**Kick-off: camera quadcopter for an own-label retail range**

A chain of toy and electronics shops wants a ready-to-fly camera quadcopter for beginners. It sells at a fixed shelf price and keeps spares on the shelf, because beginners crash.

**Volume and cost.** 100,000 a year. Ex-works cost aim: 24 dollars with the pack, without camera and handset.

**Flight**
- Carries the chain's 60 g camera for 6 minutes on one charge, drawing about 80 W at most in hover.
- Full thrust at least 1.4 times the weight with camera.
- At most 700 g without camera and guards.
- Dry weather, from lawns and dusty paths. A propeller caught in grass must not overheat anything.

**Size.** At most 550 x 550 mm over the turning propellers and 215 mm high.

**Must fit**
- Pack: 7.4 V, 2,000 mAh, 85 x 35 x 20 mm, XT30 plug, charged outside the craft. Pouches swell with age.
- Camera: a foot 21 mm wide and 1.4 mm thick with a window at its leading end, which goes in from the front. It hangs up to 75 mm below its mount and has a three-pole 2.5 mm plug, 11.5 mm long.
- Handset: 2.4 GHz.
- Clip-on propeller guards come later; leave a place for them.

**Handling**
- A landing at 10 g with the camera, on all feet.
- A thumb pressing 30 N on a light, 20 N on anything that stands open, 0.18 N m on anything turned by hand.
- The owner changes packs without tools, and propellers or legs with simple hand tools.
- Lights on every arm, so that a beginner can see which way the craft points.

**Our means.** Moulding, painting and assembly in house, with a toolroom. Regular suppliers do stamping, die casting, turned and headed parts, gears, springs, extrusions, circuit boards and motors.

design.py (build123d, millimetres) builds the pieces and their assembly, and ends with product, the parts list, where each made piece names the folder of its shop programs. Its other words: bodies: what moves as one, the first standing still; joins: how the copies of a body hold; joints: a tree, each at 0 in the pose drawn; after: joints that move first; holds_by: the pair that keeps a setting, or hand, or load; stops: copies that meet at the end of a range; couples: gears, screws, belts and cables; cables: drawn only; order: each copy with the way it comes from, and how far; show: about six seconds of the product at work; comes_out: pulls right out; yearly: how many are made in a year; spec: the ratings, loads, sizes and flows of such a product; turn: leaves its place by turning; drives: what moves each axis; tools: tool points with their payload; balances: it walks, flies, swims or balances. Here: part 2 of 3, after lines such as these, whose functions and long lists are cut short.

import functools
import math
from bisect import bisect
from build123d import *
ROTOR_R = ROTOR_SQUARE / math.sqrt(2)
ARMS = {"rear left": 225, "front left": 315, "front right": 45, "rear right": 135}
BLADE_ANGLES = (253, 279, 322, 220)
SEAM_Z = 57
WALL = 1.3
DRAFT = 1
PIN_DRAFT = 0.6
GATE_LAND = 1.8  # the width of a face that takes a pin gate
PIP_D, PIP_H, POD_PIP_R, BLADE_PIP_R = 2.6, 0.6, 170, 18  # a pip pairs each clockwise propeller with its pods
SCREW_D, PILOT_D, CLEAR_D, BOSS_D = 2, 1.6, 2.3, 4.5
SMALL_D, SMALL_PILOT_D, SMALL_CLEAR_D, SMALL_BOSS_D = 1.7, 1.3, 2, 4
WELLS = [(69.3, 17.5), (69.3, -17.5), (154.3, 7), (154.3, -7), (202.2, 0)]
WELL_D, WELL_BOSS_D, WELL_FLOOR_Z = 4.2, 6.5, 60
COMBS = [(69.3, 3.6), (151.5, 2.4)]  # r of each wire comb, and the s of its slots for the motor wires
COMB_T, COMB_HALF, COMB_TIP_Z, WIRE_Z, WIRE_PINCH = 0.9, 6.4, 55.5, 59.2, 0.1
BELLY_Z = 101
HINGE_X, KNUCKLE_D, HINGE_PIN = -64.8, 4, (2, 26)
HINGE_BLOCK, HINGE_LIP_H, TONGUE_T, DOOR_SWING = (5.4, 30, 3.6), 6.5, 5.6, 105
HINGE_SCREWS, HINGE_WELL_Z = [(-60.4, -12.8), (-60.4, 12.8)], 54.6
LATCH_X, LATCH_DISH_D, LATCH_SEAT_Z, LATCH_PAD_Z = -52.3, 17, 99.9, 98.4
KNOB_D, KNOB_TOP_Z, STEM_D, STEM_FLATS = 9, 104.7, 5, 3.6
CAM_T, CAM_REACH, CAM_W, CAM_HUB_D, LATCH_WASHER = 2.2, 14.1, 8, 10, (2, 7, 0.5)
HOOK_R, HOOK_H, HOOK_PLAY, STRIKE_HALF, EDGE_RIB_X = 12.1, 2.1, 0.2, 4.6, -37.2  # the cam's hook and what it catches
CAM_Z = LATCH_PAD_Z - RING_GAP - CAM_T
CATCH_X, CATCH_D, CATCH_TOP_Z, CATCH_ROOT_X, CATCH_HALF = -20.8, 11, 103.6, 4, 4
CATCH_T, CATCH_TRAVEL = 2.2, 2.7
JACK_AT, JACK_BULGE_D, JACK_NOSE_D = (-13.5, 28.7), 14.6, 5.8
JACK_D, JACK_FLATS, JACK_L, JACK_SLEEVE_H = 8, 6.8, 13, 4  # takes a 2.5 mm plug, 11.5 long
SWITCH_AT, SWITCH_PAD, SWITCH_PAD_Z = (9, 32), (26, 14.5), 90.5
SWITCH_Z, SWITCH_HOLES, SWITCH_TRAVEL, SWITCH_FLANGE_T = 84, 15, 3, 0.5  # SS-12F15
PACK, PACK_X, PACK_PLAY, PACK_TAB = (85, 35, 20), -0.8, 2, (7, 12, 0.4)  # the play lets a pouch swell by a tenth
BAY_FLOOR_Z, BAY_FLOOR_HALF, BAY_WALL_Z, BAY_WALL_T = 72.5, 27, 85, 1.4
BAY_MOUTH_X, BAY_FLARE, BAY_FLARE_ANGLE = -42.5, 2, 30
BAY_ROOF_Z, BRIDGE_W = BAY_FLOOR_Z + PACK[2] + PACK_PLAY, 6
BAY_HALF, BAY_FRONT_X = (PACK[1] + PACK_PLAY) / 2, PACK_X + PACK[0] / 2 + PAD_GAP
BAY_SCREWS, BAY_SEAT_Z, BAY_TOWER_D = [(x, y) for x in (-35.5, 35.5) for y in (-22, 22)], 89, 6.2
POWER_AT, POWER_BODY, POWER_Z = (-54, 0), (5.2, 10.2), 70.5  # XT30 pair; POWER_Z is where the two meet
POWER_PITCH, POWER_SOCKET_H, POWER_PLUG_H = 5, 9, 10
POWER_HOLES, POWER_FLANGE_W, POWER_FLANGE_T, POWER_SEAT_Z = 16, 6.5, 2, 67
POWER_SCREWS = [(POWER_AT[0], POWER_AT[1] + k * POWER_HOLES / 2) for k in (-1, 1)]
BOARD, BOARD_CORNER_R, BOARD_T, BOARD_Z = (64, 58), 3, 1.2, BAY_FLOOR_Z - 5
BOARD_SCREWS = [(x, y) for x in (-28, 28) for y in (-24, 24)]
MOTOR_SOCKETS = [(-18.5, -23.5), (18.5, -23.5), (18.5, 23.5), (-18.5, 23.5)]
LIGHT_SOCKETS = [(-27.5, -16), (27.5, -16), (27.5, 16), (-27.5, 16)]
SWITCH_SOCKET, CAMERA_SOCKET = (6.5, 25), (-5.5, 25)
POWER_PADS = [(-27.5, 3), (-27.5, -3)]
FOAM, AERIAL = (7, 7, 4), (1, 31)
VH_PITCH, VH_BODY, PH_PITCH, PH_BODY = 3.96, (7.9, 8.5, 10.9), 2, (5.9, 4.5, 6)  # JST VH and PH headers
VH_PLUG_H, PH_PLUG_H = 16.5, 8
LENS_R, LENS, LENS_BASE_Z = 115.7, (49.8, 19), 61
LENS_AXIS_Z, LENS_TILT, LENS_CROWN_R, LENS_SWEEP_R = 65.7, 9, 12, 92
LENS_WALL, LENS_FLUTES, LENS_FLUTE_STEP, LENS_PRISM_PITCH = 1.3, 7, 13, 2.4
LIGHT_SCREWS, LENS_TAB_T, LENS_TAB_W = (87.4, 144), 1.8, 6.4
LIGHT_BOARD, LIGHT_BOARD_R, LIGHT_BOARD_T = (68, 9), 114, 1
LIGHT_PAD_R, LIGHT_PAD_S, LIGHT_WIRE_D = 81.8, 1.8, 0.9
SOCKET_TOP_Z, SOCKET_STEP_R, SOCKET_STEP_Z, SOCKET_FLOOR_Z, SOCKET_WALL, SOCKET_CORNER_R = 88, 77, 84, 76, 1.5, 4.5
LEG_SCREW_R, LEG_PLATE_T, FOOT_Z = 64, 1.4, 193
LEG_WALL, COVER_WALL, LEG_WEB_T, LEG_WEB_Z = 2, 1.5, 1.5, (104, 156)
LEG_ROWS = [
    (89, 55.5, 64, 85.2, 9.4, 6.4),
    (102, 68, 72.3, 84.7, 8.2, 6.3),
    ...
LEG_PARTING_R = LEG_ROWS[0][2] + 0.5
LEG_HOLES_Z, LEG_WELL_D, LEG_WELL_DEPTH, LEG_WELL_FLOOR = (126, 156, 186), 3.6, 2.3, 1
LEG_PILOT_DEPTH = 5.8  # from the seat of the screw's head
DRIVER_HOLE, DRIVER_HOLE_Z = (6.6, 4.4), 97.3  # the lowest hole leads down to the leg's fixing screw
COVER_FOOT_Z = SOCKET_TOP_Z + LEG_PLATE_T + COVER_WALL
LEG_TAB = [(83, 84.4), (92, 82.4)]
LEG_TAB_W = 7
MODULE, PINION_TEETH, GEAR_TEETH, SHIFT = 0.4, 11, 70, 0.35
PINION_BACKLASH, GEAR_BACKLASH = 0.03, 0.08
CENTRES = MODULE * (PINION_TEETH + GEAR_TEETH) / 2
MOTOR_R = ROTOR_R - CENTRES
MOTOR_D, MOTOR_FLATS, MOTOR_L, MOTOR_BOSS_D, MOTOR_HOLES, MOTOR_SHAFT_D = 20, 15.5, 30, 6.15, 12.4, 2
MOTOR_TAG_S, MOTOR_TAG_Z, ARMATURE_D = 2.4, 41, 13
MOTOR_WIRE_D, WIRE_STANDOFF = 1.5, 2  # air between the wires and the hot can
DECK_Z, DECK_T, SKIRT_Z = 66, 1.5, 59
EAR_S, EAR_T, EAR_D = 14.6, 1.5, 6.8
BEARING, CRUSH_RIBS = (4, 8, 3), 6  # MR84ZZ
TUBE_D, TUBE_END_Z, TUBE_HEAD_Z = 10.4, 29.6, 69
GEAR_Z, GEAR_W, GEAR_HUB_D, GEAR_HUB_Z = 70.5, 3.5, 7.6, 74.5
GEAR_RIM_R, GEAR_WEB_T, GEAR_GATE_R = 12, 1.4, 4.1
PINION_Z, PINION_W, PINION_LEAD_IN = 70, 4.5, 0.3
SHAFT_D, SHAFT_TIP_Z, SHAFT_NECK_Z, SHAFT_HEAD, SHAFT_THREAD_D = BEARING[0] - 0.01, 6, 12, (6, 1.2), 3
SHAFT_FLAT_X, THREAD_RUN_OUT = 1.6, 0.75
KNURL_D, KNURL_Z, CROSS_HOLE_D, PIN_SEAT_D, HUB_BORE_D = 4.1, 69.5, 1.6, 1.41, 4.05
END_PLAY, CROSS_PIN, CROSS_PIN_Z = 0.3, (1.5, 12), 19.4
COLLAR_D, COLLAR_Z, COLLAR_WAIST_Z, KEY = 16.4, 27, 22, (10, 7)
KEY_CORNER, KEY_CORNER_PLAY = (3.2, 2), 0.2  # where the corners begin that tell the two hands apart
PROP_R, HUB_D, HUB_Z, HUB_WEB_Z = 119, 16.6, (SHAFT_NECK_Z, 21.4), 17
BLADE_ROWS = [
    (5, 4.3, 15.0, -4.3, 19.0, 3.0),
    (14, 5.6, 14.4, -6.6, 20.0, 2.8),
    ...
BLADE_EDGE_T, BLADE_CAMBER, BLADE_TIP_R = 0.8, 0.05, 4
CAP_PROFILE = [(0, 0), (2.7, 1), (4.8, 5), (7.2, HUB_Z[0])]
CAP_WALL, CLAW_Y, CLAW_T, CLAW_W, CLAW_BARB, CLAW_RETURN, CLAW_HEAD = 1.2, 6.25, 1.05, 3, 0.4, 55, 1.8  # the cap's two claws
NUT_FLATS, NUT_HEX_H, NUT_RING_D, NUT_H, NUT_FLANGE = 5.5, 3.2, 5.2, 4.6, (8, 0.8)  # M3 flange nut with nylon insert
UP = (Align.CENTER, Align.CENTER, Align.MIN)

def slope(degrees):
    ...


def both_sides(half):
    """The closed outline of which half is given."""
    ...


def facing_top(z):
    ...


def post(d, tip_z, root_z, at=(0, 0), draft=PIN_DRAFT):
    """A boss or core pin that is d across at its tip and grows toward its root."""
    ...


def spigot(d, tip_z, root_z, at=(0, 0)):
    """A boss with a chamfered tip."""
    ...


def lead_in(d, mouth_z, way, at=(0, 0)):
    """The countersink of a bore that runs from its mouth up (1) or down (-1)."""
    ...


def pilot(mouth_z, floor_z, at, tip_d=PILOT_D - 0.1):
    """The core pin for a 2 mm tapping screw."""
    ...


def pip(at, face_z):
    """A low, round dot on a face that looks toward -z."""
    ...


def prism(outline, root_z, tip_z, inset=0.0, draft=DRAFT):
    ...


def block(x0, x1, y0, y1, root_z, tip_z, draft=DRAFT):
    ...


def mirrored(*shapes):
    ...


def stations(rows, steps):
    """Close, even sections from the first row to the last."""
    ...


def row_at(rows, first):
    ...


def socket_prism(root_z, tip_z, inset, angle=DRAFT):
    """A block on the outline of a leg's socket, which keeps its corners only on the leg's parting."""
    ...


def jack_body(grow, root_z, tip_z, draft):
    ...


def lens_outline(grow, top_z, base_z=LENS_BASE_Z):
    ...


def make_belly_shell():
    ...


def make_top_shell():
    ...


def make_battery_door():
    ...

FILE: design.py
def make_latch_knob():
    with BuildPart() as knob:
        with Locations((0, 0, LATCH_SEAT_Z)):
            Cylinder(KNOB_D / 2, 2, align=UP)
        with BuildSketch(Plane.XY.offset(LATCH_SEAT_Z + 2)):
            SlotOverall(KNOB_D - 0.4, 3)
        extrude(amount=KNOB_TOP_Z - LATCH_SEAT_Z - 2, taper=4)
        fillet(knob.edges().group_by(Axis.Z)[-1], 0.6)
        with BuildSketch(Plane.XY.offset(CAM_Z + CAM_T)):
            Circle(STEM_D / 2)
        extrude(amount=LATCH_SEAT_Z - CAM_Z - CAM_T)
        with BuildSketch(Plane.XY.offset(CAM_Z + CAM_T)):
            Circle(STEM_D / 2 - 0.08)
            Rectangle(STEM_D, STEM_FLATS, mode=Mode.INTERSECT)
        extrude(amount=0.2 - CAM_T)
        add(post(SMALL_PILOT_D, CAM_Z + 6, CAM_Z), mode=Mode.SUBTRACT)
    return knob.part


def make_latch_cam():
    face_z = CAM_Z + CAM_T
    with BuildPart() as cam:
        with BuildSketch(Plane.XY.offset(CAM_Z)):
            Rectangle(CAM_REACH + 1, CAM_W, align=(Align.MIN, Align.CENTER))
            Circle(CAM_REACH, mode=Mode.INTERSECT)
            Circle(CAM_HUB_D / 2)
            with BuildSketch(mode=Mode.SUBTRACT):
                Circle(STEM_D / 2)
                Rectangle(STEM_D + 1, STEM_FLATS + 0.15, mode=Mode.INTERSECT)
        extrude(amount=CAM_T)
        with BuildSketch(Plane.YZ.offset(6)):  # the ramp that rides under the strike
            Polygon((-CAM_W / 2, face_z - 0.5), (-CAM_W / 2 + 1.5, face_z), (-CAM_W / 2, face_z), align=None)
        extrude(amount=HOOK_R - 6.5, dir=(1, 0, 0), mode=Mode.SUBTRACT)
        with BuildSketch(Plane.XY.offset(face_z)):  # the hook, whose leading end draws the door shut
            Rectangle(CAM_REACH + 1, CAM_W - 0.1, align=(Align.MIN, Align.CENTER))
            Circle(CAM_REACH - 0.05, mode=Mode.INTERSECT)
            Circle(HOOK_R, mode=Mode.SUBTRACT)
            Polygon((HOOK_R - 2, -CAM_W / 2), (HOOK_R + 0.4, -CAM_W / 2), (HOOK_R - 0.4, 0), align=None, mode=Mode.SUBTRACT)
        extrude(amount=HOOK_H)
    return cam.part


# ================================================================ battery bay
def socket_block(grow, root_z, tip_z):
    (x, y), (dx, dy) = POWER_AT, (size / 2 + grow for size in POWER_BODY)
    return block(x - dx, x + dx, y - dy, y + dy, root_z, tip_z, PIN_DRAFT)


def bay_wall():
    """One side wall, flared at the mouth."""
    knee_x, end_x, out = BAY_MOUTH_X + BAY_FLARE / slope(BAY_FLARE_ANGLE), BAY_FRONT_X - 4, BAY_HALF + BAY_WALL_T
    inner = [(BAY_MOUTH_X, BAY_HALF + BAY_FLARE), (knee_x, BAY_HALF), (end_x, BAY_HALF)]
    return prism([*inner, (end_x, out), (knee_x + 0.4, out), (BAY_MOUTH_X, out + BAY_FLARE + 0.2)], BAY_FLOOR_Z, BAY_WALL_Z)


def bridge_window():
    """The core's block, which comes through the floor and forms the underside of the bridge."""
    low_z, high_z = BAY_FLOOR_Z - WALL, BAY_ROOF_Z + 0.3
    half_x, half_y = (half + (high_z - low_z) * slope(DRAFT) for half in (BRIDGE_W / 2 + 0.2, BAY_HALF))
    return block(CATCH_X - half_x, CATCH_X + half_x, -half_y, half_y, low_z, high_z)


def bay_wells():
    return [post(WELL_D, BAY_SEAT_Z - WALL, BAY_FLOOR_Z - WALL, at) for at in BAY_SCREWS]


def make_battery_bay():
    under_z, front_x, (power_x, _), (jack_x, jack_y) = BAY_FLOOR_Z - WALL, BAY_FRONT_X, POWER_AT, JACK_AT
    bridge_z, mouth_half = BELLY_Z - WALL - CATCH_TRAVEL, BAY_HALF + BAY_FLARE + BAY_WALL_T + 0.6
    with BuildPart() as bay:
        with BuildSketch(Plane.XY.offset(under_z)):
            Polygon(*both_sides([(power_x - 4.4, 7), (power_x - 2.2, 10.6), (-52, BAY_HALF + 1.5), (BAY_MOUTH_X - 1, mouth_half), (-38, BAY_FLOOR_HALF), (38, BAY_FLOOR_HALF), (front_x + 1.6, BAY_HALF + 2)]), align=None)
            with Locations((jack_x, jack_y)):
                Rectangle(JACK_D, 5)
            with Locations((12, 0)), GridLocations(8, 1, 6, 1):
                SlotOverall(22, 3, rotation=90, mode=Mode.SUBTRACT)
        extrude(amount=WALL)
        add([*mirrored(bay_wall()), block(front_x, front_x + BAY_WALL_T, -12, 12, BAY_FLOOR_Z, BAY_WALL_Z)])
        # four hollow towers reach up to the short posts of the shell
        add([post(BAY_TOWER_D, BAY_SEAT_Z, BAY_FLOOR_Z, at) for at in BAY_SCREWS])
        add([*bay_wells(), *(post(CLEAR_D, BAY_SEAT_Z - WALL, BAY_SEAT_Z, at) for at in BAY_SCREWS)], mode=Mode.SUBTRACT)
        add([post(BOSS_D, BOARD_Z, under_z, at) for at in BOARD_SCREWS])
        # the bridge stops the camera catch, and keeps it off the pack
        add(block(CATCH_X - BRIDGE_W / 2 - 0.3, CATCH_X + BRIDGE_W / 2 + 0.3, -BAY_HALF - 2.2, BAY_HALF + 2.2, BAY_FLOOR_Z, bridge_z))
        add(bridge_window(), mode=Mode.SUBTRACT)
        # two ribs, one on each side of the jack's tags, take the push of its plug
        add([block(jack_x + k * 2.9 - 0.7, jack_x + k * 2.9 + 0.7, BAY_HALF + 0.7, jack_y + 2.3, BAY_FLOOR_Z, BELLY_Z - WALL - JACK_L - 0.05, PIN_DRAFT) for k in (-1, 1)])
        # the XT30 socket's flange is screwed on from behind, so that the plug pulls it against its seat; ribs carry that force to the walls
        add([socket_block(WALL + 0.3, under_z, POWER_SEAT_Z), *(post(BOSS_D, POWER_SEAT_Z, under_z, at) for at in POWER_SCREWS)])
        add(mirrored(block(power_x, -33.5, POWER_HOLES / 2 - 0.6, POWER_HOLES / 2 + 0.6, under_z, POWER_SEAT_Z + 0.2)))
        add(block(-41, -39.8, -mouth_half, mouth_half, under_z, POWER_SEAT_Z + 0.4))
        add(socket_block(0.25, BAY_FLOOR_Z, POWER_SEAT_Z), mode=Mode.SUBTRACT)
        add([*(pilot(BOARD_Z, BAY_FLOOR_Z, at) for at in BOARD_SCREWS), *(pilot(POWER_SEAT_Z, BAY_FLOOR_Z, at) for at in POWER_SCREWS)], mode=Mode.SUBTRACT)
    return bay.part


# ================================================================ legs
@functools.cache
def leg_stations():
    """Each section, with the factor by which the leg's lean there thickens a wall, seen level."""
    rows = stations(LEG_ROWS, 2)
    near = [(rows[max(k - 1, 0)], rows[min(k + 1, len(rows) - 1)]) for k in range(len(rows))]
    return [(*row, math.hypot(1, (b[3] - a[3]) / (b[0] - a[0])), math.hypot(1, (b[1] - a[1]) / (b[0] - a[0]))) for row, (a, b) in zip(rows, near)]


def leg_loft(half_section):
    """A loft along the leg; half_section gives half of each level outline."""
    return Solid.make_loft([Wire.make_polygon([(r, s, row[0]) for r, s in both_sides(half_section(*row[1:]))]) for row in leg_stations()])


def leg_face(wall, past):
    """Half the section of the leg's outer half, or of the room inside its wall."""
    def half(inner, split, outer, width, _, lean, __):
        depth = outer - split
        return [(split - past, width - wall + 0.1 * past), (split + 0.7 * depth - 0.55 * wall * lean, 0.78 * width - 0.9 * wall), (outer - wall * lean, 0.12 * width - 0.3 * wall)]
    return half


def cover_face(wall, past):
    # flat across
    def half(inner, split, _, width, face, __, lean):
        return [(inner + wall * lean, face - wall), (split + past, width - wall + 0.1 * past)]
    return half


def leg_screw_seats():
    """The plane under each screw's head; its z points into the leg."""
    return [Plane((row_at(leg_stations(), z)[1] + LEG_WELL_DEPTH, 0, z), x_dir=(0, 1, 0), z_dir=(1, 0, 0)) for z in LEG_HOLES_Z]


def plate_top(r, way):
    """The height of the root plate's face, which leans for draft; it passes through its full height at the parting."""
    return SOCKET_TOP_Z + LEG_PLATE_T + way * (r - LEG_PARTING_R) * slope(DRAFT)


def leg_room():
    """The inside of the leg between its root plate and its sole, less the screw bosses."""
    with BuildPart() as room:
        add(leg_loft(leg_face(LEG_WALL, 0.8)))
        with BuildSketch(Plane.XZ):
            Polygon(*((r, plate_top(r, 1)) for r in (50, 140)), (140, FOOT_Z - 2), (50, FOOT_Z - 2 + 90 * slope(DRAFT)), align=None)
        extrude(amount=15, both=True, mode=Mode.INTERSECT)
        add(leg_bosses(), mode=Mode.SUBTRACT)
    return room.part


def leg_bosses(depth=20):
    return [seat * post(SMALL_BOSS_D, LEG_WELL_FLOOR, depth, draft=DRAFT) for seat in leg_screw_seats()]


def leg_pilots():
    """The core pins for the cover's screws, which pass through the bosses and the web."""
    return [seat * post(SMALL_PILOT_D, LEG_PILOT_DEPTH, LEG_WELL_FLOOR) for seat in leg_screw_seats()]


def leg_web():
    """Stiffens the leg's waist, and reaches to the cover."""
    low, high = LEG_WEB_Z
    with BuildPart() as web:
        add(leg_loft(lambda inner, _, outer, __, ___, lean, inner_lean: [(inner + COVER_WALL * inner_lean + 0.25, LEG_WEB_T / 2), (outer - LEG_WALL * lean + 0.5, LEG_WEB_T / 2 + 0.1)]))
        with BuildSketch(Plane.XZ):
            Polygon((60, low), (130, low - 2), (130, high), (60, high - 2), align=None)
        extrude(amount=3, both=True, mode=Mode.INTERSECT)
        add([seat * post(LEG_WELL_D + 2.6, LEG_WELL_FLOOR + 0.2, -8) for seat in leg_screw_seats()], mode=Mode.SUBTRACT)
    return web.part


def leg_screw_hole():
    return post(CLEAR_D, SOCKET_TOP_Z + LEG_PLATE_T + 0.1, SOCKET_TOP_Z - 1, (LEG_SCREW_R, 0))


def leg_seat():
    """All that lies under the leg's stepped seat, which the slide forms."""
    step_r = SOCKET_STEP_R + 0.1
    with BuildPart() as seat:
        with BuildSketch(Plane.XZ):
            Polygon((30, SOCKET_TOP_Z), (30, 60), (170, 60), (170, LEG_TAB[1][1]), LEG_TAB[1], (LEG_TAB[0][0] + 2, SOCKET_STEP_Z), (step_r + 0.2, SOCKET_STEP_Z), (step_r, SOCKET_TOP_Z), align=None)
        extrude(amount=30, both=True)
    return seat.part


def leg_root():
    """The root plate with its tab, and the hollow tenon."""
    with BuildPart() as root:
        with BuildSketch(Plane.XZ):
            Polygon((50, SOCKET_STEP_Z), (87, SOCKET_STEP_Z), (87, plate_top(87, -1)), (LEG_PARTING_R, plate_top(LEG_PARTING_R, 1)), (50, plate_top(50, 1)), align=None)
        extrude(amount=15, both=True)
        add(socket_prism(80, 95, 0.1, 0), mode=Mode.INTERSECT)
        with BuildSketch(Plane.XZ):
            Polygon(*LEG_TAB, *((r, z + LEG_PLATE_T) for r, z in reversed(LEG_TAB)), align=None)
        tab = extrude(amount=LEG_TAB_W, both=True, mode=Mode.PRIVATE)
        add(tab & prism(both_sides([(80, LEG_TAB_W / 2), (93, LEG_TAB_W / 2 - 0.4)]), 80, 90, draft=0))
        add(leg_seat(), mode=Mode.SUBTRACT)
        add(socket_prism(SOCKET_TOP_Z, SOCKET_FLOOR_Z + 0.3, SOCKET_WALL + 0.15))
        add(socket_prism(SOCKET_FLOOR_Z, SOCKET_TOP_Z, SOCKET_WALL + 1.7), mode=Mode.SUBTRACT)
    return root.part


def leg_sole():
    with BuildPart() as sole:
        with BuildSketch(Plane.XZ):
            Polygon((110, FOOT_Z), (140, FOOT_Z - 30 * slope(DRAFT)), (140, FOOT_Z + 2), (110, FOOT_Z + 2), align=None)
        extrude(amount=15, both=True)
    return sole.part


def make_leg():
    with BuildPart() as leg:
        add(leg_loft(leg_face(0, 0)))
        add([leg_room(), leg_sole()], mode=Mode.SUBTRACT)
        add([leg_root(), leg_web(), *leg_bosses(4)])
        add([leg_screw_hole(), *leg_pilots()], mode=Mode.SUBTRACT)
    return leg.part


def cover_wells():
    return [seat * post(LEG_WELL_D, 0, -8) for seat in leg_screw_seats()]


def driver_hole():
    with BuildPart() as hole:
        with BuildSketch(Plane.YZ.offset(LEG_SCREW_R + 6)):
            with Locations((0, DRIVER_HOLE_Z)):
                SlotOverall(*DRIVER_HOLE, rotation=90)
        extrude(amount=-14)
        with Locations((LEG_SCREW_R, 0, COVER_FOOT_Z)):  # the inner lip is cut back, so that the screw's head passes straight down
            Cylinder(WELL_D / 2, DRIVER_HOLE_Z - COVER_FOOT_Z, align=UP)
    return hole.part


def cover_foot():
    """The forked floor by which the leg's screw also holds the cover."""
    heel_r = LEG_ROWS[0][1] + 2.4
    with BuildPart() as foot:
        with BuildSketch(Plane.XY.offset(SOCKET_TOP_Z)):
            Polygon(*both_sides([(heel_r, 6.2), (LEG_ROWS[0][2] - 0.5, 8.3), (LEG_ROWS[0][2] - 0.3, 4.6), (LEG_SCREW_R + 3, 4.2)]), align=None)
            with Locations((LEG_SCREW_R + 3, 0)):
                SlotCenterToCenter(6, CLEAR_D, mode=Mode.SUBTRACT)
        extrude(amount=COVER_FOOT_Z - SOCKET_TOP_Z)
    return foot.part


def make_leg_cover():
    with BuildPart() as cover:
        add(leg_loft(cover_face(0, 0)))
        with BuildPart(mode=Mode.SUBTRACT):
            add(leg_loft(cover_face(COVER_WALL, 0.8)))
            with Locations((90, 0, FOOT_Z - 3)):
                Box(100, 30, 6, align=UP, mode=Mode.SUBTRACT)
        with BuildPart():
            add([seat * post(LEG_WELL_D + 1.9, LEG_WELL_FLOOR, -6) for seat in leg_screw_seats()])
            add(leg_loft(lambda inner, split, outer, *_: [(inner + 0.6, 4), (outer, 4)]), mode=Mode.INTERSECT)
        add(cover_foot())
        add([*cover_wells(), driver_hole(), leg_sole()], mode=Mode.SUBTRACT)
        add([seat * post(SMALL_CLEAR_D, 3, -1) for seat in leg_screw_seats()], mode=Mode.SUBTRACT)
        with BuildSketch(Plane.XZ):
            Polygon((50, plate_top(50, 1)), (50, 80), (70, 80), (70, plate_top(70, 1)), align=None)
        extrude(amount=15, both=True, mode=Mode.SUBTRACT)
    return cover.part


# ================================================================ lights
def lens_dome(wall):
    """The barrel of the lens on its tilted axis, with all that lies under it. Flutes run along the outside and prisms across the inside."""
    half, centre = LENS[0] / 2 + 2, LENS_CROWN_R - LENS_SWEEP_R
    radius = lambda x: centre + math.sqrt((LENS_SWEEP_R - wall) ** 2 - x * x)
    with BuildPart() as dome:
        with BuildSketch():
            with BuildLine():
                if wall:
                    count = round(4 * half / LENS_PRISM_PITCH)
                    Polyline(*((x := -half + 2 * half * k / count, radius(x) - 0.4 * (k % 2)) for k in range(count + 1)))
                    ends = radius(half), radius(half) - 0.4 * (count % 2)
                else:
                    ThreePointArc((-half, radius(half)), (0, radius(0)), (half, radius(half)))
                    ends = radius(half), radius(half)
                Polyline((-half, ends[0]), (-half, 0), (half, 0), (half, ends[1]))
            make_face()
        revolve(axis=Axis.X, revolution_arc=180)
        if not wall:
            flute = Solid.make_torus(LENS_SWEEP_R + 0.95, 1.2, Plane((0, 0, centre), x_dir=(0, 0.001, 1), z_dir=(0, 1, -0.001)))
            flute = flute & Solid.make_box(2 * half + 2, 10, 20, Plane((-half - 1, -5, 0)))
            add([flute.rotate(Axis.X, (k - LENS_FLUTES // 2) * LENS_FLUTE_STEP) for k in range(LENS_FLUTES)], mode=Mode.SUBTRACT)
        Box(2 * half, 30, 15, align=(Align.CENTER, Align.CENTER, Align.MAX))
    return dome.part.moved(Location((LENS_R, 0, LENS_AXIS_Z), (0, LENS_TILT, 0)))


def lens_body(wall):
    with BuildPart() as body:
        add(lens_outline(-wall, 82))
        add(lens_dome(wall), mode=Mode.INTERSECT)
    return body.part


def lens_form():
    """The lens's outside, with a tab at each end."""
    with BuildPart() as form:
        add(lens_body(0))
        with BuildSketch(Plane.XY.offset(LENS_BASE_Z)):
            with Locations((LENS_R, 0)):
                SlotCenterToCenter(LIGHT_SCREWS[1] - LIGHT_SCREWS[0], LENS_TAB_W)
            with Locations(*((r, 0) for r in LIGHT_SCREWS)):
                Circle(SMALL_CLEAR_D / 2, mode=Mode.SUBTRACT)
        extrude(amount=LENS_TAB_T)
    return form.part


def make_lens():
    with BuildPart() as lens:
        add(lens_form())
        add(lens_body(LENS_WALL), mode=Mode.SUBTRACT)
    return lens.part


def make_front_light_board():
    with BuildPart() as board:
        with BuildSketch():
            RectangleRounded(*LIGHT_BOARD, 1.5)
            with Locations(*((r - LIGHT_BOARD_R, 0) for r in LIGHT_SCREWS)):
                Circle(1.1, mode=Mode.SUBTRACT)
        extrude(amount=LIGHT_BOARD_T)
    return board.part


def make_rear_light_board():
    """The same outline, with red LEDs instead of white ones."""
    return make_front_light_board()


def make_main_board():
    with BuildPart() as board:
        with BuildSketch():
            RectangleRounded(*BOARD, BOARD_CORNER_R)
            with Locations(*BOARD_SCREWS):
                Circle(1.1, mode=Mode.SUBTRACT)
        extrude(amount=BOARD_T)
    return board.part


# ================================================================ drives
def gear_outline(teeth, shift, backlash):
    """Involute teeth at 20 degrees, the first on +x."""
    pressure, pitch_r = math.radians(20), MODULE * teeth / 2
    base_r, tip_r, root_r = pitch_r * math.cos(pressure), pitch_r + MODULE * (1 + shift), pitch_r - MODULE * (1.25 - shift)
    involute = lambda angle: math.tan(angle) - angle
    at_pitch = (MODULE * (math.pi / 2 + 2 * shift * math.tan(pressure)) - backlash) / (2 * pitch_r)
    half = lambda r: at_pitch + involute(pressure) - involute(math.acos(min(base_r / r, 1)))
    start_r = max(base_r, root_r)
    radii = (start_r, (start_r + tip_r) / 2, tip_r)
    with BuildSketch() as outline:
        with BuildLine():
            for k in range(teeth):
                point = lambda r, way, tooth=k: (r * math.cos(a := 2 * math.pi * tooth / teeth + way * half(r)), r * math.sin(a))
                ThreePointArc(*(point(r, -1) for r in radii))
                Line(point(tip_r, -1), point(tip_r, 1))
                ThreePointArc(*(point(r, 1) for r in reversed(radii)))
                floor = [point(root_r, 1), point(root_r, -1, k + 1)] if root_r < start_r else []
                Polyline(point(start_r, 1), *floor, point(start_r, -1, k + 1))
        make_face()
    return outline.sketch


def make_main_gear():
    with BuildPart() as gear:
        with BuildSketch(Plane.XY.offset(GEAR_Z)):
            add(gear_outline(GEAR_TEETH, -SHIFT, GEAR_BACKLASH), rotation=180 / GEAR_TEETH)
        extrude(amount=GEAR_W)
        with BuildSketch(Plane.XY.offset(GEAR_Z), Plane.XY.offset(GEAR_Z + (GEAR_W + GEAR_WEB_T) / 2)):
            Circle(GEAR_RIM_R)
        extrude(amount=(GEAR_W - GEAR_WEB_T) / 2, mode=Mode.SUBTRACT)
        with Locations((0, 0, GEAR_Z)):
            Cylinder(GEAR_HUB_D / 2, GEAR_HUB_Z - GEAR_Z, align=UP)
            with PolarLocations(7, 6):
                Cylinder(1.5, GEAR_W, align=UP, mode=Mode.SUBTRACT)
        add(post(GATE_LAND, GEAR_HUB_Z, GEAR_Z + GEAR_W / 2, (GEAR_GATE_R, 0)))  # takes the gate, outside the seat of the shaft's head
        with Locations((0, 0, TUBE_HEAD_Z)):
            Cylinder(2.9, GEAR_Z - TUBE_HEAD_Z, align=UP)
            Cylinder(KNURL_D / 2 - 0.048, 10, align=UP, mode=Mode.SUBTRACT)
    return gear.part


def make_pinion():
    with BuildPart() as pinion:
        with BuildSketch():
            add(gear_outline(PINION_TEETH, SHIFT, PINION_BACKLASH))
            Circle(MOTOR_SHAFT_D / 2, mode=Mode.SUBTRACT)
        extrude(amount=PINION_W)
        chamfer(pinion.edges().filter_by(GeomType.CIRCLE).filter_by(lambda edge: edge.is_closed).sort_by(Axis.Z)[0], PINION_LEAD_IN)
    return pinion.part


def shaft_profile(shank_d=SHAFT_D, thread_d=SHAFT_THREAD_D):
    """Threaded tip, the shoulder on which the nut seats, shank, knurl for the gear, and the head that takes the lift."""
    head_r, head_z = SHAFT_HEAD[0] / 2, GEAR_HUB_Z + SHAFT_HEAD[1]
    tip = [(0, SHAFT_TIP_Z), (thread_d / 2 - 0.2, SHAFT_TIP_Z), (thread_d / 2, SHAFT_TIP_Z + 0.35), (thread_d / 2, SHAFT_NECK_Z), (shank_d / 2, SHAFT_NECK_Z)]
    knurl = [(shank_d / 2, KNURL_Z)] * (shank_d < KNURL_D) + [(KNURL_D / 2, KNURL_Z), (KNURL_D / 2, GEAR_HUB_Z)]
    return [*tip, *knurl, (head_r, GEAR_HUB_Z), (head_r, head_z - 0.3), (head_r - 0.3, head_z), (0, head_z)]


def shaft_flat(play):
    """What the flat takes off the shaft. It clocks the collar, and its end stops it where the cross holes line up."""
    return block(SHAFT_FLAT_X + play, SHAFT_D, -SHAFT_D, SHAFT_D, SHAFT_NECK_Z - 1, COLLAR_WAIST_Z, 0)


def cross_hole(d, mouth_x):
    """Half of the hole for the cross pin, with its countersink."""
    return Location(Plane((0, 0, CROSS_PIN_Z), z_dir=(1, 0, 0))) * turned((0, 0), (d / 2, 0), (d / 2, mouth_x - 0.3), (d / 2 + 0.3, mouth_x), (d / 2 + 0.3, 30), (0, 30))


def make_rotor_shaft():
    with BuildPart() as shaft:
        with BuildSketch(Plane.XZ):
            Polygon(*shaft_profile(), align=None)
        revolve(axis=Axis.Z)
        with Locations((0, 0, CROSS_PIN_Z)):
            Cylinder(CROSS_HOLE_D / 2, 10, rotation=(0, 90, 0), mode=Mode.SUBTRACT)
        add([shaft_flat(0), cross_hole(CROSS_HOLE_D, SHAFT_FLAT_X)], mode=Mode.SUBTRACT)
    return shaft.part


def frame_plan(grow):
    """The egg-shaped room round the motor and the bearing tube, about the rotor's axis."""
    big, small = MOTOR_D / 2 + 0.25 + grow, TUBE_D / 2 + 2.3 + grow
    lean = math.asin((big - small) / CENTRES)
    at_motor, at_tube = ((x + r * math.sin(lean), r * math.cos(lean)) for x, r in ((-CENTRES, big), (0, small)))
    with BuildSketch() as plan:
        with BuildLine():
            ThreePointArc(at_motor, (-CENTRES - big, 0), (at_motor[0], -at_motor[1]))
            Line((at_motor[0], -at_motor[1]), (at_tube[0], -at_tube[1]))
            ThreePointArc((at_tube[0], -at_tube[1]), (small, 0), at_tube)
            Line(at_tube, at_motor)
        make_face()
        split(bisect_by=Plane.YZ.offset(-CENTRES - MOTOR_FLATS / 2 - 0.25 - grow))
    return plan.sketch


def frame_hood(grow, top_z):
    with BuildPart() as hood:
        with BuildSketch(Plane.XY.offset(SKIRT_Z)):
            add(frame_plan(grow))
        extrude(amount=top_z - SKIRT_Z, taper=DRAFT)
    return hood.part

def make_drive_frame():
    ears = [(-CENTRES, k * EAR_S) for k in (-1, 1)]
    with BuildPart() as frame:
        add(frame_hood(WALL, DECK_Z + DECK_T))
        with BuildSketch(Plane.XY.offset(SKIRT_Z)):
            with Locations((-CENTRES, 0)):
                SlotCenterToCenter(2 * EAR_S, EAR_D, rotation=90)
        extrude(amount=EAR_T + 0.8)
        add(frame_hood(0, DECK_Z), mode=Mode.SUBTRACT)
        add(spigot(TUBE_D, TUBE_END_Z, DECK_Z))
        with Locations((0, 0, DECK_Z)):
            Cylinder(TUBE_D / 2 + 0.3, TUBE_HEAD_Z - DECK_Z, align=UP)
        add([post(BOSS_D + 0.15, SKIRT_Z + EAR_T, SKIRT_Z + EAR_T + 1, at, 10) for at in ears], mode=Mode.SUBTRACT)
        add(post(6.2, TUBE_HEAD_Z, TUBE_END_Z), mode=Mode.SUBTRACT)
        with BuildSketch(Plane.XY.offset(SKIRT_Z)):
            with Locations(*ears):
                Circle(CLEAR_D / 2)
            with Locations((-CENTRES, 0)):
                Circle(MOTOR_BOSS_D / 2 + 0.02)
                with GridLocations(1, MOTOR_HOLES, 1, 2):
                    Circle(1.1)
        extrude(amount=10, mode=Mode.SUBTRACT)
        # seats for two MR84ZZ bearings, each with crush ribs and a lead-in
        for mouth in (Plane.XY.offset(TUBE_END_Z), Plane((0, 0, TUBE_HEAD_Z), z_dir=(0, 0, -1))):
            with BuildSketch(mouth):
                Circle(BEARING[1] / 2 + 0.05)
                with PolarLocations(BEARING[1] / 2 + 0.455, CRUSH_RIBS):
                    Circle(0.5, mode=Mode.SUBTRACT)
            extrude(amount=BEARING[2], mode=Mode.SUBTRACT)
            with Locations(mouth):
                Cone(BEARING[1] / 2 + 0.3, BEARING[1] / 2 - 0.1, 0.4, align=UP, mode=Mode.SUBTRACT)
    return frame.part


def key_corners(play):
    """The two corners that a clockwise rotor's key lacks and its propeller's pocket fills; the other hand is the mirror image."""
    x, y = KEY_CORNER
    with BuildPart() as corners:
        with PolarLocations(0, 2):
            add(block(x - play, 8, -6, play - y, HUB_WEB_Z - 1, COLLAR_WAIST_Z, PIN_DRAFT))
    return corners.part


def make_drive_collar_cw():
    """Sits on the shaft's flat, with the pin pressed through its key, which drives the propeller; its nose sets the end play."""
    skirt_z = HUB_Z[1] + 0.25
    with BuildPart() as collar:
        add(post(COLLAR_D - 0.2, COLLAR_Z, skirt_z))
        fillet(collar.edges().group_by(Axis.Z)[-1], 1.2)
        add(post(COLLAR_D - 2.8, COLLAR_Z - WALL, skirt_z, draft=2), mode=Mode.SUBTRACT)
        with BuildSketch(facing_top(COLLAR_Z - WALL)):
            RectangleRounded(KEY[0] + 0.1, KEY[1] + 0.1, 2)
        key = extrude(amount=COLLAR_Z - WALL - HUB_WEB_Z, taper=PIN_DRAFT, mode=Mode.PRIVATE)
        add(key - key_corners(KEY_CORNER_PLAY))
        with Locations((0, 0, COLLAR_Z)):
            Cylinder(3, TUBE_END_Z - END_PLAY - COLLAR_Z, align=UP)
        add([post(HUB_BORE_D, COLLAR_WAIST_Z, TUBE_END_Z), post(HUB_BORE_D, COLLAR_WAIST_Z, HUB_WEB_Z) - shaft_flat(0.04)], mode=Mode.SUBTRACT)
        add(lead_in(HUB_BORE_D, TUBE_END_Z - END_PLAY, -1), mode=Mode.SUBTRACT)
        with PolarLocations(0, 2):
            add(cross_hole(PIN_SEAT_D, KEY[0] / 2), mode=Mode.SUBTRACT)
    return collar.part


def make_drive_collar_ccw():
    with BuildPart() as collar:
        add(make_drive_collar_cw())
        mirror(about=Plane.XZ, mode=Mode.REPLACE)
    return collar.part


# ================================================================ propellers
def blade_line(row, lift):
    """Leading edge, middle and trailing edge of a blade's section: lift is 1 on its belly face and -1 on its top."""
    r, lead_y, lead_z, trail_y, trail_z, thickness = row
    camber = BLADE_CAMBER * (lead_y - trail_y)
    edge = lift * max(BLADE_EDGE_T, thickness - 1.4) / 2
    return [(r, lead_y, lead_z + edge), (r, (lead_y + trail_y) / 2, (lead_z + trail_z) / 2 - camber + lift * thickness / 2), (r, trail_y, trail_z + edge)]


def blade():
    sections = []
    for row in stations(BLADE_ROWS, 2):
        top, belly = blade_line(row, -1), blade_line(row, 1)
        sections.append(Wire([Edge.make_three_point_arc(*top), Edge.make_line(top[2], belly[2]), Edge.make_three_point_arc(*belly[::-1]), Edge.make_line(belly[0], top[0])]))
    _, lead_y, _, trail_y, *_ = row_at(BLADE_ROWS, PROP_R - BLADE_TIP_R)
    with BuildPart() as one:
        add(Solid.make_loft(sections))
        with BuildSketch() as tip:
            Polygon((PROP_R - 12, trail_y - 3), (PROP_R, trail_y + 0.9), (PROP_R, lead_y - 0.6), (PROP_R - 12, lead_y + 3), (0, 30), (0, -30), align=None)
            fillet(tip.vertices().group_by(Axis.X)[-1], BLADE_TIP_R)
        extrude(amount=30, mode=Mode.INTERSECT)
    return one.part


@functools.cache
def propeller_body():
    """Turns clockwise, seen from above in flight. The hub's web is as long as the shank between the collar and the shaft's shoulder."""
    low, high = HUB_Z
    with BuildPart() as propeller:
        with BuildSketch(Plane.XZ):
            Polygon((0, low), (CAP_PROFILE[-1][0], low), (HUB_D / 2 - 0.1, low + 1.8), (HUB_D / 2, HUB_WEB_Z), (HUB_D / 2 - 0.1, high), (0, high), align=None)
        revolve(axis=Axis.Z)
        with PolarLocations(0, 2):
            add(blade())
        add(post(HUB_D - 2.6, HUB_WEB_Z, high + 1) - prism(both_sides([(-9, KEY[1] / 2 + 1.3), (9, KEY[1] / 2 + 1.3)]), HUB_WEB_Z - 1, high + 2), mode=Mode.SUBTRACT)
        with BuildSketch(facing_top(high)):  # the pocket for the key and its pin
            RectangleRounded(CROSS_PIN[1] + 0.6, KEY[1] + 0.25, 2)
        pocket = extrude(amount=high - HUB_WEB_Z, taper=PIN_DRAFT, mode=Mode.PRIVATE)
        add(pocket - key_corners(0), mode=Mode.SUBTRACT)
        with BuildSketch(Plane.XY.offset(low)):  # cored round the seat of the nut
            Circle(CAP_PROFILE[-1][0] - 1.3)
            Circle(NUT_FLANGE[0] / 2 + 0.1, mode=Mode.SUBTRACT)
            Rectangle(HUB_D, GATE_LAND, mode=Mode.SUBTRACT)  # two spokes; one takes the gate, between the nut and the cap's rim
        extrude(amount=2.9, mode=Mode.SUBTRACT)
        add(mirrored(block(-CLAW_W / 2 - 0.15, CLAW_W / 2 + 0.15, CLAW_Y - CLAW_T - CLAW_BARB - 0.05, CLAW_Y + 0.08, low, HUB_WEB_Z, PIN_DRAFT)), mode=Mode.SUBTRACT)
        with Locations((0, 0, low)):
            Cylinder(HUB_BORE_D / 2, 6, align=UP, mode=Mode.SUBTRACT)
        add(lead_in(HUB_BORE_D, HUB_WEB_Z, -1), mode=Mode.SUBTRACT)
    return propeller.part


def make_propeller_cw():
    _, (_, y, z), _ = blade_line(row_at(stations(BLADE_ROWS, 2), BLADE_PIP_R), -1)
    with BuildPart() as propeller:
        add(propeller_body())
        with PolarLocations(0, 2):
            add(pip((BLADE_PIP_R, y), z))
    return propeller.part


def make_propeller_ccw():
    with BuildPart() as propeller:
        add(propeller_body())
        mirror(about=Plane.XZ, mode=Mode.REPLACE)
    return propeller.part


def make_propeller_cap():
    """A cover over the nut, which carries no load. Its two claws snap through the hub's web, and their sloping backs let go at a firm pull by hand."""
    (rim_r, rim_z), catch_z, inner_y = CAP_PROFILE[-1], HUB_WEB_Z, CLAW_Y - CLAW_T
    crest_z = catch_z + CLAW_BARB / slope(CLAW_RETURN)
    with BuildPart() as cap:
        with BuildSketch(Plane.XZ):
            with BuildLine():
                Spline(*CAP_PROFILE, tangents=((1, 0), (0.25, 1)))
                Polyline((rim_r, rim_z), (rim_r - CAP_WALL, rim_z), (3.7, 5.4), (1.9, 2.1), (0, 1.4), (0, 0))
            make_face()
        revolve(axis=Axis.Z)
        with BuildSketch(Plane.YZ):
            barb = [(CLAW_Y, catch_z), (CLAW_Y + CLAW_BARB, crest_z), (CLAW_Y + CLAW_BARB, crest_z + 0.25), (CLAW_Y - 0.3, catch_z + CLAW_HEAD)]
            Polygon((inner_y - 0.1, 8), (CLAW_Y, rim_z - 1.5), *barb, (inner_y + 0.05, catch_z + CLAW_HEAD), align=None)
            mirror(about=Plane.YZ)
        claws = extrude(amount=CLAW_W, both=True, mode=Mode.PRIVATE)
        add(claws & block(-CLAW_W / 2 - 0.05, CLAW_W / 2 + 0.05, -9, 9, 8, catch_z + CLAW_HEAD + 1, PIN_DRAFT))
    return cap.part


# ================================================================ bought parts
def turned(*profile):
    with BuildPart() as part:
        with BuildSketch(Plane.XZ):
            Polygon(*profile, align=None)
        revolve(axis=Axis.Z)
    return part.part


def screw(d, length, head_d, head_h, point):
    with BuildPart() as part:
        add(turned((0, -length), (d / 2 - 0.4 * point, -length), (d / 2, point - length), (d / 2, 0), (head_d / 2, 0), (head_d / 2, head_h / 2), (0.34 * head_d, head_h), (0, head_h)))
        with BuildSketch(Plane.XY.offset(head_h)):
            with PolarLocations(0, 2, angular_range=180):
                Rectangle(0.55 * head_d, 0.25 * d)
        extrude(amount=-0.6 * head_h, mode=Mode.SUBTRACT)
    return part.part


def dowel(d, length):
    return turned((0, 0), (0.4 * d, 0), (d / 2, 0.1 * d), (d / 2, length - 0.1 * d), (0.4 * d, length), (0, length))


def tapping_screw(d, length):
    return screw(d, length, 1.9 * d, 0.83 * d, 0.8 * d)


def washer(bore, d, thickness):
    return turned((bore / 2, 0), (d / 2, 0), (d / 2, thickness), (bore / 2, thickness))


def make_lock_nut():
    bore_r, (flange_d, flange_t) = SHAFT_THREAD_D / 2, NUT_FLANGE
    with BuildPart() as nut:
        with BuildSketch():
            RegularPolygon(NUT_FLATS / 2, 6, major_radius=False)
        extrude(amount=NUT_HEX_H)
        add(turned((0, 0), (flange_d / 2, 0), (flange_d / 2, flange_t), (NUT_RING_D / 2, flange_t), (NUT_RING_D / 2, NUT_H - 0.4), (NUT_RING_D / 2 - 0.4, NUT_H), (0, NUT_H)))
        add(turned((0, 0), (bore_r + 0.1, 0), (bore_r + 0.1, flange_t - 0.1), (bore_r, flange_t), (bore_r, NUT_H), (0, NUT_H)), mode=Mode.SUBTRACT)
    return nut.part


def make_motor_can():
    """Front face at z = 0, flats facing along x."""
    with BuildPart() as can:
        with BuildSketch():
            Circle(MOTOR_D / 2)
            Rectangle(MOTOR_FLATS, MOTOR_D, mode=Mode.INTERSECT)
        extrude(amount=-MOTOR_L)
        fillet(can.edges().group_by(Axis.Z)[0], 1)
        Cylinder(MOTOR_BOSS_D / 2, 1.6, align=UP)
        with Locations((0, 0, -MOTOR_L - 2)):
            Cylinder(4, 2, align=UP)
        with Locations(*((-MOTOR_FLATS / 2, k * MOTOR_TAG_S, MOTOR_TAG_Z - DECK_Z) for k in (-1, 1))):
            Box(2 * (WIRE_STANDOFF + MOTOR_WIRE_D), 2, 0.5)
        with Locations((0, 0, -MOTOR_L - 1)):
            Cylinder(MOTOR_SHAFT_D / 2 + 0.03, 40, align=UP, mode=Mode.SUBTRACT)
        with Locations((0, 0, 2.5 - MOTOR_L)):
            Cylinder(ARMATURE_D / 2 + 0.3, MOTOR_L - 7.5, align=UP, mode=Mode.SUBTRACT)
        with GridLocations(1, MOTOR_HOLES, 1, 2):
            Cylinder(1, 8, mode=Mode.SUBTRACT)
    return can.part


def make_motor_armature():
    r, tip, knurl = MOTOR_SHAFT_D / 2, PINION_Z + PINION_W - DECK_Z, PINION_Z - DECK_Z
    core = [(r, 3 - MOTOR_L), (2.5, 3 - MOTOR_L), (2.5, 8 - MOTOR_L), (ARMATURE_D / 2, 8 - MOTOR_L), (ARMATURE_D / 2, -5.5), (r, -5.5)]
    return turned((0, -MOTOR_L - 0.95), (r, -MOTOR_L - 0.95), *core, (r, knurl), (r + 0.02, knurl), (r + 0.02, tip - 0.3), (r - 0.2, tip), (0, tip))


def make_bearing_inner():
    return turned((BEARING[0] / 2, 0), (2.7, 0), (2.7, BEARING[2]), (BEARING[0] / 2, BEARING[2]))


def make_bearing_outer():
    r, w = BEARING[1] / 2, BEARING[2]
    return turned((2.73, 0.3), (3.4, 0.3), (3.4, 0), (r, 0), (r, w), (3.4, w), (3.4, w - 0.3), (2.73, w - 0.3))


def make_pack():
    with BuildPart() as pack:
        Box(*PACK, align=UP)
        fillet(pack.edges().filter_by(Axis.X), 2.5)
        with Locations((-PACK[0] / 2, 0, 0.65 * PACK[2])):
            Box(*PACK_TAB, align=(Align.MAX, Align.CENTER, Align.CENTER))
    return pack.part


def make_power_socket():
    """XT30 with a flange, with its mating face at z = 0."""
    with BuildPart() as socket:
        Box(*POWER_BODY, POWER_SOCKET_H, align=(Align.CENTER, Align.CENTER, Align.MAX))
        with BuildSketch(Plane.XY.offset(POWER_SEAT_Z - POWER_Z)):
            SlotCenterToCenter(POWER_HOLES, POWER_FLANGE_W, rotation=90)
            with GridLocations(1, POWER_HOLES, 1, 2):
                Circle(CLEAR_D / 2, mode=Mode.SUBTRACT)
        extrude(amount=-POWER_FLANGE_T)
        Box(POWER_BODY[0] - 1.4, POWER_BODY[1] - 1.4, 10, mode=Mode.SUBTRACT)
    return socket.part


def make_power_plug():
    with BuildPart() as plug:
        Box(*POWER_BODY, POWER_PLUG_H, align=UP)
        Box(POWER_BODY[0] - 1.38, POWER_BODY[1] - 1.38, 9.8)
    return plug.part


def header(length, width, height):
    """A keyed wire-to-board header, standing on z = 0."""
    with BuildPart() as socket:
        Box(length, width, height, align=UP)
        with Locations((0, 0, 1.5)):
            Box(length - 1.2, width - 1.2, height, align=UP, mode=Mode.SUBTRACT)
            Box(1.4, width, height, align=(Align.CENTER, Align.MIN, Align.MIN), mode=Mode.SUBTRACT)
    return socket.part


def plug(length, width, height, top):
    with BuildPart() as housing:
        with Locations((0, 0, 1.5)):
            Box(length - 1.18, width - 1.18, top - 1.5, align=UP)
            Box(1.2, width / 2, height - 1.5, align=(Align.CENTER, Align.MIN, Align.MIN))
    return housing.part


def make_switch_body():
    """SS-12F15, with the face of its flange at z = 0."""
    with BuildPart() as switch:
        with BuildSketch():
            Rectangle(SWITCH_HOLES + 4.5, 5.7)
            with GridLocations(SWITCH_HOLES, 1, 2, 1):
                Circle(SMALL_CLEAR_D / 2, mode=Mode.SUBTRACT)
        extrude(amount=-SWITCH_FLANGE_T)
        Box(10.6, 5.7, 5, align=(Align.CENTER, Align.CENTER, Align.MAX))
        with Locations((-3, 0, -5), (0, 0, -5), (3, 0, -5)):
            Box(0.5, 1.6, 5)
        Box(3 + SWITCH_TRAVEL, 3.1, 6, mode=Mode.SUBTRACT)
    return switch.part


def make_switch_slider():
    with BuildPart() as slider:
        with Locations((0, 0, -2.95)):
            Box(3, 3, 12, align=UP)
    return slider.part


def make_camera_jack():
    """2.5 mm jack socket, with its shoulder at z = 0; its flats keep it from turning."""
    with BuildPart() as jack:
        add(jack_body(0, -JACK_L, 0, 0))
        Cylinder(JACK_NOSE_D / 2, WALL - 0.1, align=UP)
        with Locations((0, 0, 1 - JACK_L)):
            Cylinder(1.3, JACK_L + WALL, align=UP, mode=Mode.SUBTRACT)
    return jack.part


def make_foam():
    with BuildPart() as foam:
        Box(*FOAM, align=UP)
        Box(3.6, 3.6, 1.5, align=UP, mode=Mode.SUBTRACT)
    return foam.part


# ================================================================ places
FLIP = Rot(180, 0, 0)
ARM_PLACES = [Rot(0, 0, angle) for angle in ARMS.values()]
ROTOR_PLACES = [Pos((arm * Pos(ROTOR_R, 0)).position) * Rot(0, 0, angle) for arm, angle in zip(ARM_PLACES, BLADE_ANGLES)]
BEARING_ZS = (TUBE_END_Z, TUBE_HEAD_Z - BEARING[2])
PARTS_Z = BOARD_Z - BOARD_T
CAMERA_HEADER = (PH_BODY[0] + PH_PITCH, *PH_BODY[1:])
# Half of the sockets are turned round, so that the same lead fits every arm.
MOTOR_TURNS = [0 if x > 0 else 180 for x, _ in MOTOR_SOCKETS]
LIGHT_TURNS = [0 if y > 0 else 180 for _, y in LIGHT_SOCKETS]
MOTOR_HEADERS = list(zip(MOTOR_SOCKETS, MOTOR_TURNS))
SMALL_HEADERS = [*zip(LIGHT_SOCKETS, LIGHT_TURNS), (SWITCH_SOCKET, 0)]


def on_board(at, turn=0):
    return Pos(*at, PARTS_Z) * FLIP * Rot(0, 0, turn)


def on_arms(*places):
    return [arm * place for arm in ARM_PLACES for place in places]


def lead(d, colour, *points, bodies=None):
    through = [[body, [round(v, 2) for v in at], [round(v, 3) for v in way]] for body, (at, way) in zip(bodies or ["frame"] * len(points), points)]
    return {"d": d, "finish": f"{colour} plastic", "through": through}


def arm_leads(angle, motor_socket, light_socket):
    """Two motor wires and two light wires, from their plugs through the combs and along the back of the light board."""
    on = lambda r, s, z, rise=0, run=1: (Vector(r, s, z).rotate(Axis.Z, angle), Vector(run, 0, rise).rotate(Axis.Z, angle))
    across = lambda at: Vector(at).rotate(Axis.Z, -angle).Y
    pins = lambda at, pitch, height: sorted(((at[0] + k * pitch / 2, at[1], PARTS_Z - height) for k in (-1, 1)), key=across)
    (root_r, root_s), (neck_r, neck_s) = COMBS
    tag_r = MOTOR_R - (MOTOR_FLATS + MOTOR_WIRE_D) / 2 - WIRE_STANDOFF
    leads = []
    for k, pin in zip((-1, 1), pins(motor_socket, VH_PITCH, VH_PLUG_H)):
        colour = "red" if abs(pin[0]) > abs(motor_socket[0]) else "black"  # neighbours get opposite polarity
        along_arm = on(39, across(pin), 42.5), on(54, k * root_s, 51, 0.9), on(root_r, k * root_s, WIRE_Z), on(LIGHT_SCREWS[0], k * root_s, WIRE_Z), on(neck_r, k * neck_s, WIRE_Z)
        to_tag = on(tag_r, k * MOTOR_TAG_S, WIRE_Z + neck_r - tag_r, -1, 0), on(tag_r, k * MOTOR_TAG_S, MOTOR_TAG_Z + 0.3, -1, 0)
        leads.append(lead(MOTOR_WIRE_D, colour, (pin, (0, 0, -1)), *along_arm, *to_tag))
    for k, colour, pin in zip((-1, 1), ("blue", "yellow"), pins(light_socket, PH_PITCH, PH_PLUG_H)):  # yellow is plus
        pad = on(LIGHT_PAD_R, k * LIGHT_PAD_S, LENS_BASE_Z - LIGHT_BOARD_T, 1, 0)
        along_arm = on(39, across(pin), 51), on(56, k * LIGHT_WIRE_D / 2, 55, 0.4), on(root_r, k * LIGHT_WIRE_D / 2, WIRE_Z - 0.4), on(LIGHT_PAD_R - 3.5, k * LIGHT_PAD_S, 56)
        leads.append(lead(LIGHT_WIRE_D, colour, (pin, (0, 0, -1)), *along_arm, pad))
    return leads


def body_leads():
    """Battery, supply, switch and camera leads."""
    down, up, plug_z = (0, 0, -1), (0, 0, 1), PARTS_Z - PH_PLUG_H
    leads = []
    for k, colour, pad in zip((1, -1), ("red", "black"), POWER_PADS):
        x, y, bend_r = POWER_AT[0], POWER_AT[1] + k * POWER_PITCH / 2, 6.9
        side_y, rise_z = y + 2 * k * bend_r, POWER_Z + POWER_PLUG_H + 1
        loop = ((PACK_X - PACK[0] / 2, side_y - k * 1.5, BAY_FLOOR_Z + 2), (-1, 0, 0)), ((x, side_y, rise_z), up), ((x, y + k * bend_r, rise_z + bend_r), (0, -k, 0)), ((x, y, rise_z), down), ((x, y, POWER_Z + POWER_PLUG_H), down)
        leads.append(lead(2.3, colour, *loop, bodies=["battery"] * 2 + ["plug"] * 3))
        leads.append(lead(2.3, colour, ((x, y, POWER_Z - POWER_SOCKET_H), down), (((x + pad[0]) / 2, pad[1], 50), (1, 0, 0)), ((*pad, PARTS_Z), up)))
    for k in (-1, 1):
        x, y = SWITCH_SOCKET[0] + k * PH_PITCH / 2, SWITCH_SOCKET[1]
        tag = (SWITCH_AT[0] + 1.5 * (k - 1), SWITCH_AT[1], SWITCH_Z - 7.5)
        leads.append(lead(0.9, "red", ((x, y, plug_z), down), ((x, y + 4.5, plug_z - 5), (0, 1, 0)), ((x, y + 9, plug_z + 1), up), (tag, up)))
    for k, colour in zip((-1, 0, 1), ("red", "yellow", "black")):
        x, y = CAMERA_SOCKET[0] + k * PH_PITCH, CAMERA_SOCKET[1]
        tag = (JACK_AT[0] + k * 1.4, JACK_AT[1] + 1.5, BELLY_Z - WALL - JACK_L)
        leads.append(lead(0.9, colour, ((x, y, plug_z), down), ((x, y + 4.5, plug_z - 5), (0, 1, 0)), ((x, y + 9, plug_z + 1), up), ((tag[0], tag[1] + 2.3, BAY_FLOOR_Z + 2), up), (tag, up)))
    return leads


def copies(name, count, first=1):
    return [f"{name}-{k}" for k in range(first, first + count)]


def share(name, each, arm):
    """The copies that belong to arm 1 to 4."""
    return copies(name, each, each * (arm - 1) + 1)


def propeller(arm):
    return f"Propeller {'CCW' if arm % 2 else 'CW'}-{(arm + 1) // 2}"


def drive_collar(arm):
    return f"Drive collar {'CCW' if arm % 2 else 'CW'}-{(arm + 1) // 2}"


def put(names, way=None, travel=30):
    step = {"put": [names] if isinstance(names, str) else names}
    return step | {"from": list(way), "travel": travel} if way else step


def sub_assemblies(arm):
    """The leg and the drive of one arm, each built on the bench."""
    inward = Vector(-1, 0, 0).rotate(Axis.Z, list(ARMS.values())[arm - 1])
    rings = list(zip(share("Bearing outer ring", 2, arm), share("Bearing inner ring", 2, arm)))
    return [
        {"group": f"leg {arm}", "steps": [put(f"Leg-{arm}"), put(f"Leg cover-{arm}", inward, 80), put(share("Cover screw", len(LEG_HOLES_Z), arm), inward, 80)]},
        {"group": f"motor {arm}", "steps": [put([f"Motor can-{arm}", f"Motor armature-{arm}"]), put(f"Pinion-{arm}", BELLY, 10)]},
        {"group": f"shaft {arm}", "steps": [put(f"Rotor shaft-{arm}"), put(f"Main gear-{arm}", TOP, 75)]},
        {"group": f"drive {arm}", "steps": [put(f"Drive frame-{arm}"), put(list(rings[0]), TOP, 10), put(list(rings[1]), BELLY, 10), put(f"@motor {arm}", TOP, 50), put(share("Motor screw", 2, arm), BELLY, 15), put(f"@shaft {arm}", BELLY, 75)]},
    ]


def rotor_speeds(*turns):
    return {f"rotor {name}": 360 * n for name, n in zip(ARMS, turns)}


BELLY, TOP = (0, 0, 1), (0, 0, -1)
NUMBERED = list(enumerate(ARMS, 1))
RED, BLACK = "#960c14 paint", "#1b1b1d plastic"
MOTOR = "brushed can motor 20 x 15.5 x 30, 7.4 V 40 W, 2 mm knurled shaft, with suppression capacitors"
BALL_BEARING = "ball bearing MR84ZZ 4 x 8 x 3"
SLIDE_SWITCH = "slide switch SS-12F15 with detent, 50 V 0.5 A"
HINGE = {"at": [HINGE_X, 0, SEAM_Z], "axis": [0, -1, 0]}
DOOR_OPEN, PACK_TRAVEL, PLUG_TRAVEL = {"latch": 90, "door": DOOR_SWING}, 110, 27
LATCH_PARTS = ["Latch knob-1", "Latch cam-1", "Latch O-ring-1", "Latch washer-1", "Latch screw-1"]

if __name__ == "__main__":
    leg, leg_cover, lens = make_leg(), make_leg_cover(), make_lens()
    front_light_board, rear_light_board = make_front_light_board(), make_rear_light_board()
    frame, gear, pinion, shaft = make_drive_frame(), make_main_gear(), make_pinion(), make_rotor_shaft()
    collar_cw, collar_ccw = make_drive_collar_cw(), make_drive_collar_ccw()
    cap, propeller_cw, propeller_ccw = make_propeller_cap(), make_propeller_cw(), make_propeller_ccw()
    can, armature, inner_ring, outer_ring = make_motor_can(), make_motor_armature(), make_bearing_inner(), make_bearing_outer()
    long_screw, short_screw, light_screw, small_screw = tapping_screw(SCREW_D, 8), tapping_screw(SCREW_D, 6), tapping_screw(SMALL_D, 6), tapping_screw(SMALL_D, 5)
    motor_screw = screw(2, 4, 4, 1.6, 0.4)
    cross_pin = dowel(*CROSS_PIN)
    lock_nut = make_lock_nut()
    motor_socket, motor_plug, small_socket, small_plug = header(*VH_BODY), plug(*VH_BODY, VH_PLUG_H), header(*PH_BODY), plug(*PH_BODY, PH_PLUG_H)
    assembly = Compound(children=[
        Location() * make_belly_shell(),  # Belly shell-1
        Location() * make_top_shell(),  # Top shell-1
        *[place * long_screw for place in on_arms(*(Pos(*at, WELL_FLOOR_Z) for at in WELLS))],  # Shell screw
        *[arm * leg for arm in ARM_PLACES],  # Leg
        *[arm * leg_cover for arm in ARM_PLACES],  # Leg cover
        *[place * small_screw for place in on_arms(*(seat.location * FLIP for seat in leg_screw_seats()))],  # Cover screw
        *[place * long_screw for place in on_arms(Pos(LEG_SCREW_R, 0, COVER_FOOT_Z))],  # Leg screw
        *[arm * lens for arm in ARM_PLACES],  # Lens
        *[place * front_light_board for place in on_arms(Pos(LIGHT_BOARD_R, 0, LENS_BASE_Z - LIGHT_BOARD_T))[1:3]],  # Front light board
        *[place * rear_light_board for place in on_arms(Pos(LIGHT_BOARD_R, 0, LENS_BASE_Z - LIGHT_BOARD_T))[0::3]],  # Rear light board
        *[place * light_screw for place in on_arms(*(Pos(r, 0, LENS_BASE_Z - LIGHT_BOARD_T) * FLIP for r in LIGHT_SCREWS))],  # Light screw
        *[place * frame for place in on_arms(Pos(ROTOR_R, 0))],  # Drive frame
        *[place * short_screw for place in on_arms(*(Pos(MOTOR_R, k * EAR_S, SKIRT_Z) * FLIP for k in (-1, 1)))],  # Frame screw
        *[place * can for place in on_arms(Pos(MOTOR_R, 0, DECK_Z))],  # Motor can
        *[place * armature for place in on_arms(Pos(MOTOR_R, 0, DECK_Z))],  # Motor armature
        *[place * motor_screw for place in on_arms(*(Pos(MOTOR_R, k * MOTOR_HOLES / 2, DECK_Z + DECK_T) for k in (-1, 1)))],  # Motor screw
        *[place * pinion for place in on_arms(Pos(MOTOR_R, 0, PINION_Z))],  # Pinion
        *[place * gear for place in on_arms(Pos(ROTOR_R, 0))],  # Main gear
        *[place * outer_ring for place in on_arms(*(Pos(ROTOR_R, 0, z) for z in BEARING_ZS))],  # Bearing outer ring
        *[place * inner_ring for place in on_arms(*(Pos(ROTOR_R, 0, z) for z in BEARING_ZS))],  # Bearing inner ring
        *[rotor * shaft for rotor in ROTOR_PLACES],  # Rotor shaft
        *[rotor * collar_ccw for rotor in ROTOR_PLACES[0::2]],  # Drive collar CCW
        *[rotor * collar_cw for rotor in ROTOR_PLACES[1::2]],  # Drive collar CW
        *[rotor * Pos(-CROSS_PIN[1] / 2, 0, CROSS_PIN_Z) * Rot(0, 90, 0) * cross_pin for rotor in ROTOR_PLACES],  # Cross pin
        *[rotor * propeller_ccw for rotor in ROTOR_PLACES[0::2]],  # Propeller CCW
        *[rotor * propeller_cw for rotor in ROTOR_PLACES[1::2]],  # Propeller CW
        *[rotor * cap for rotor in ROTOR_PLACES],  # Propeller cap
        *[rotor * Pos(0, 0, HUB_Z[0]) * FLIP * lock_nut for rotor in ROTOR_PLACES],  # Lock nut
        Location() * make_battery_door(),  # Battery door-1
        Pos(HINGE_X, HINGE_PIN[1] / 2, SEAM_Z) * Rot(90, 0, 0) * dowel(*HINGE_PIN),  # Hinge pin-1
        *[Pos(*at, HINGE_WELL_Z) * FLIP * long_screw for at in HINGE_SCREWS],  # Hinge screw
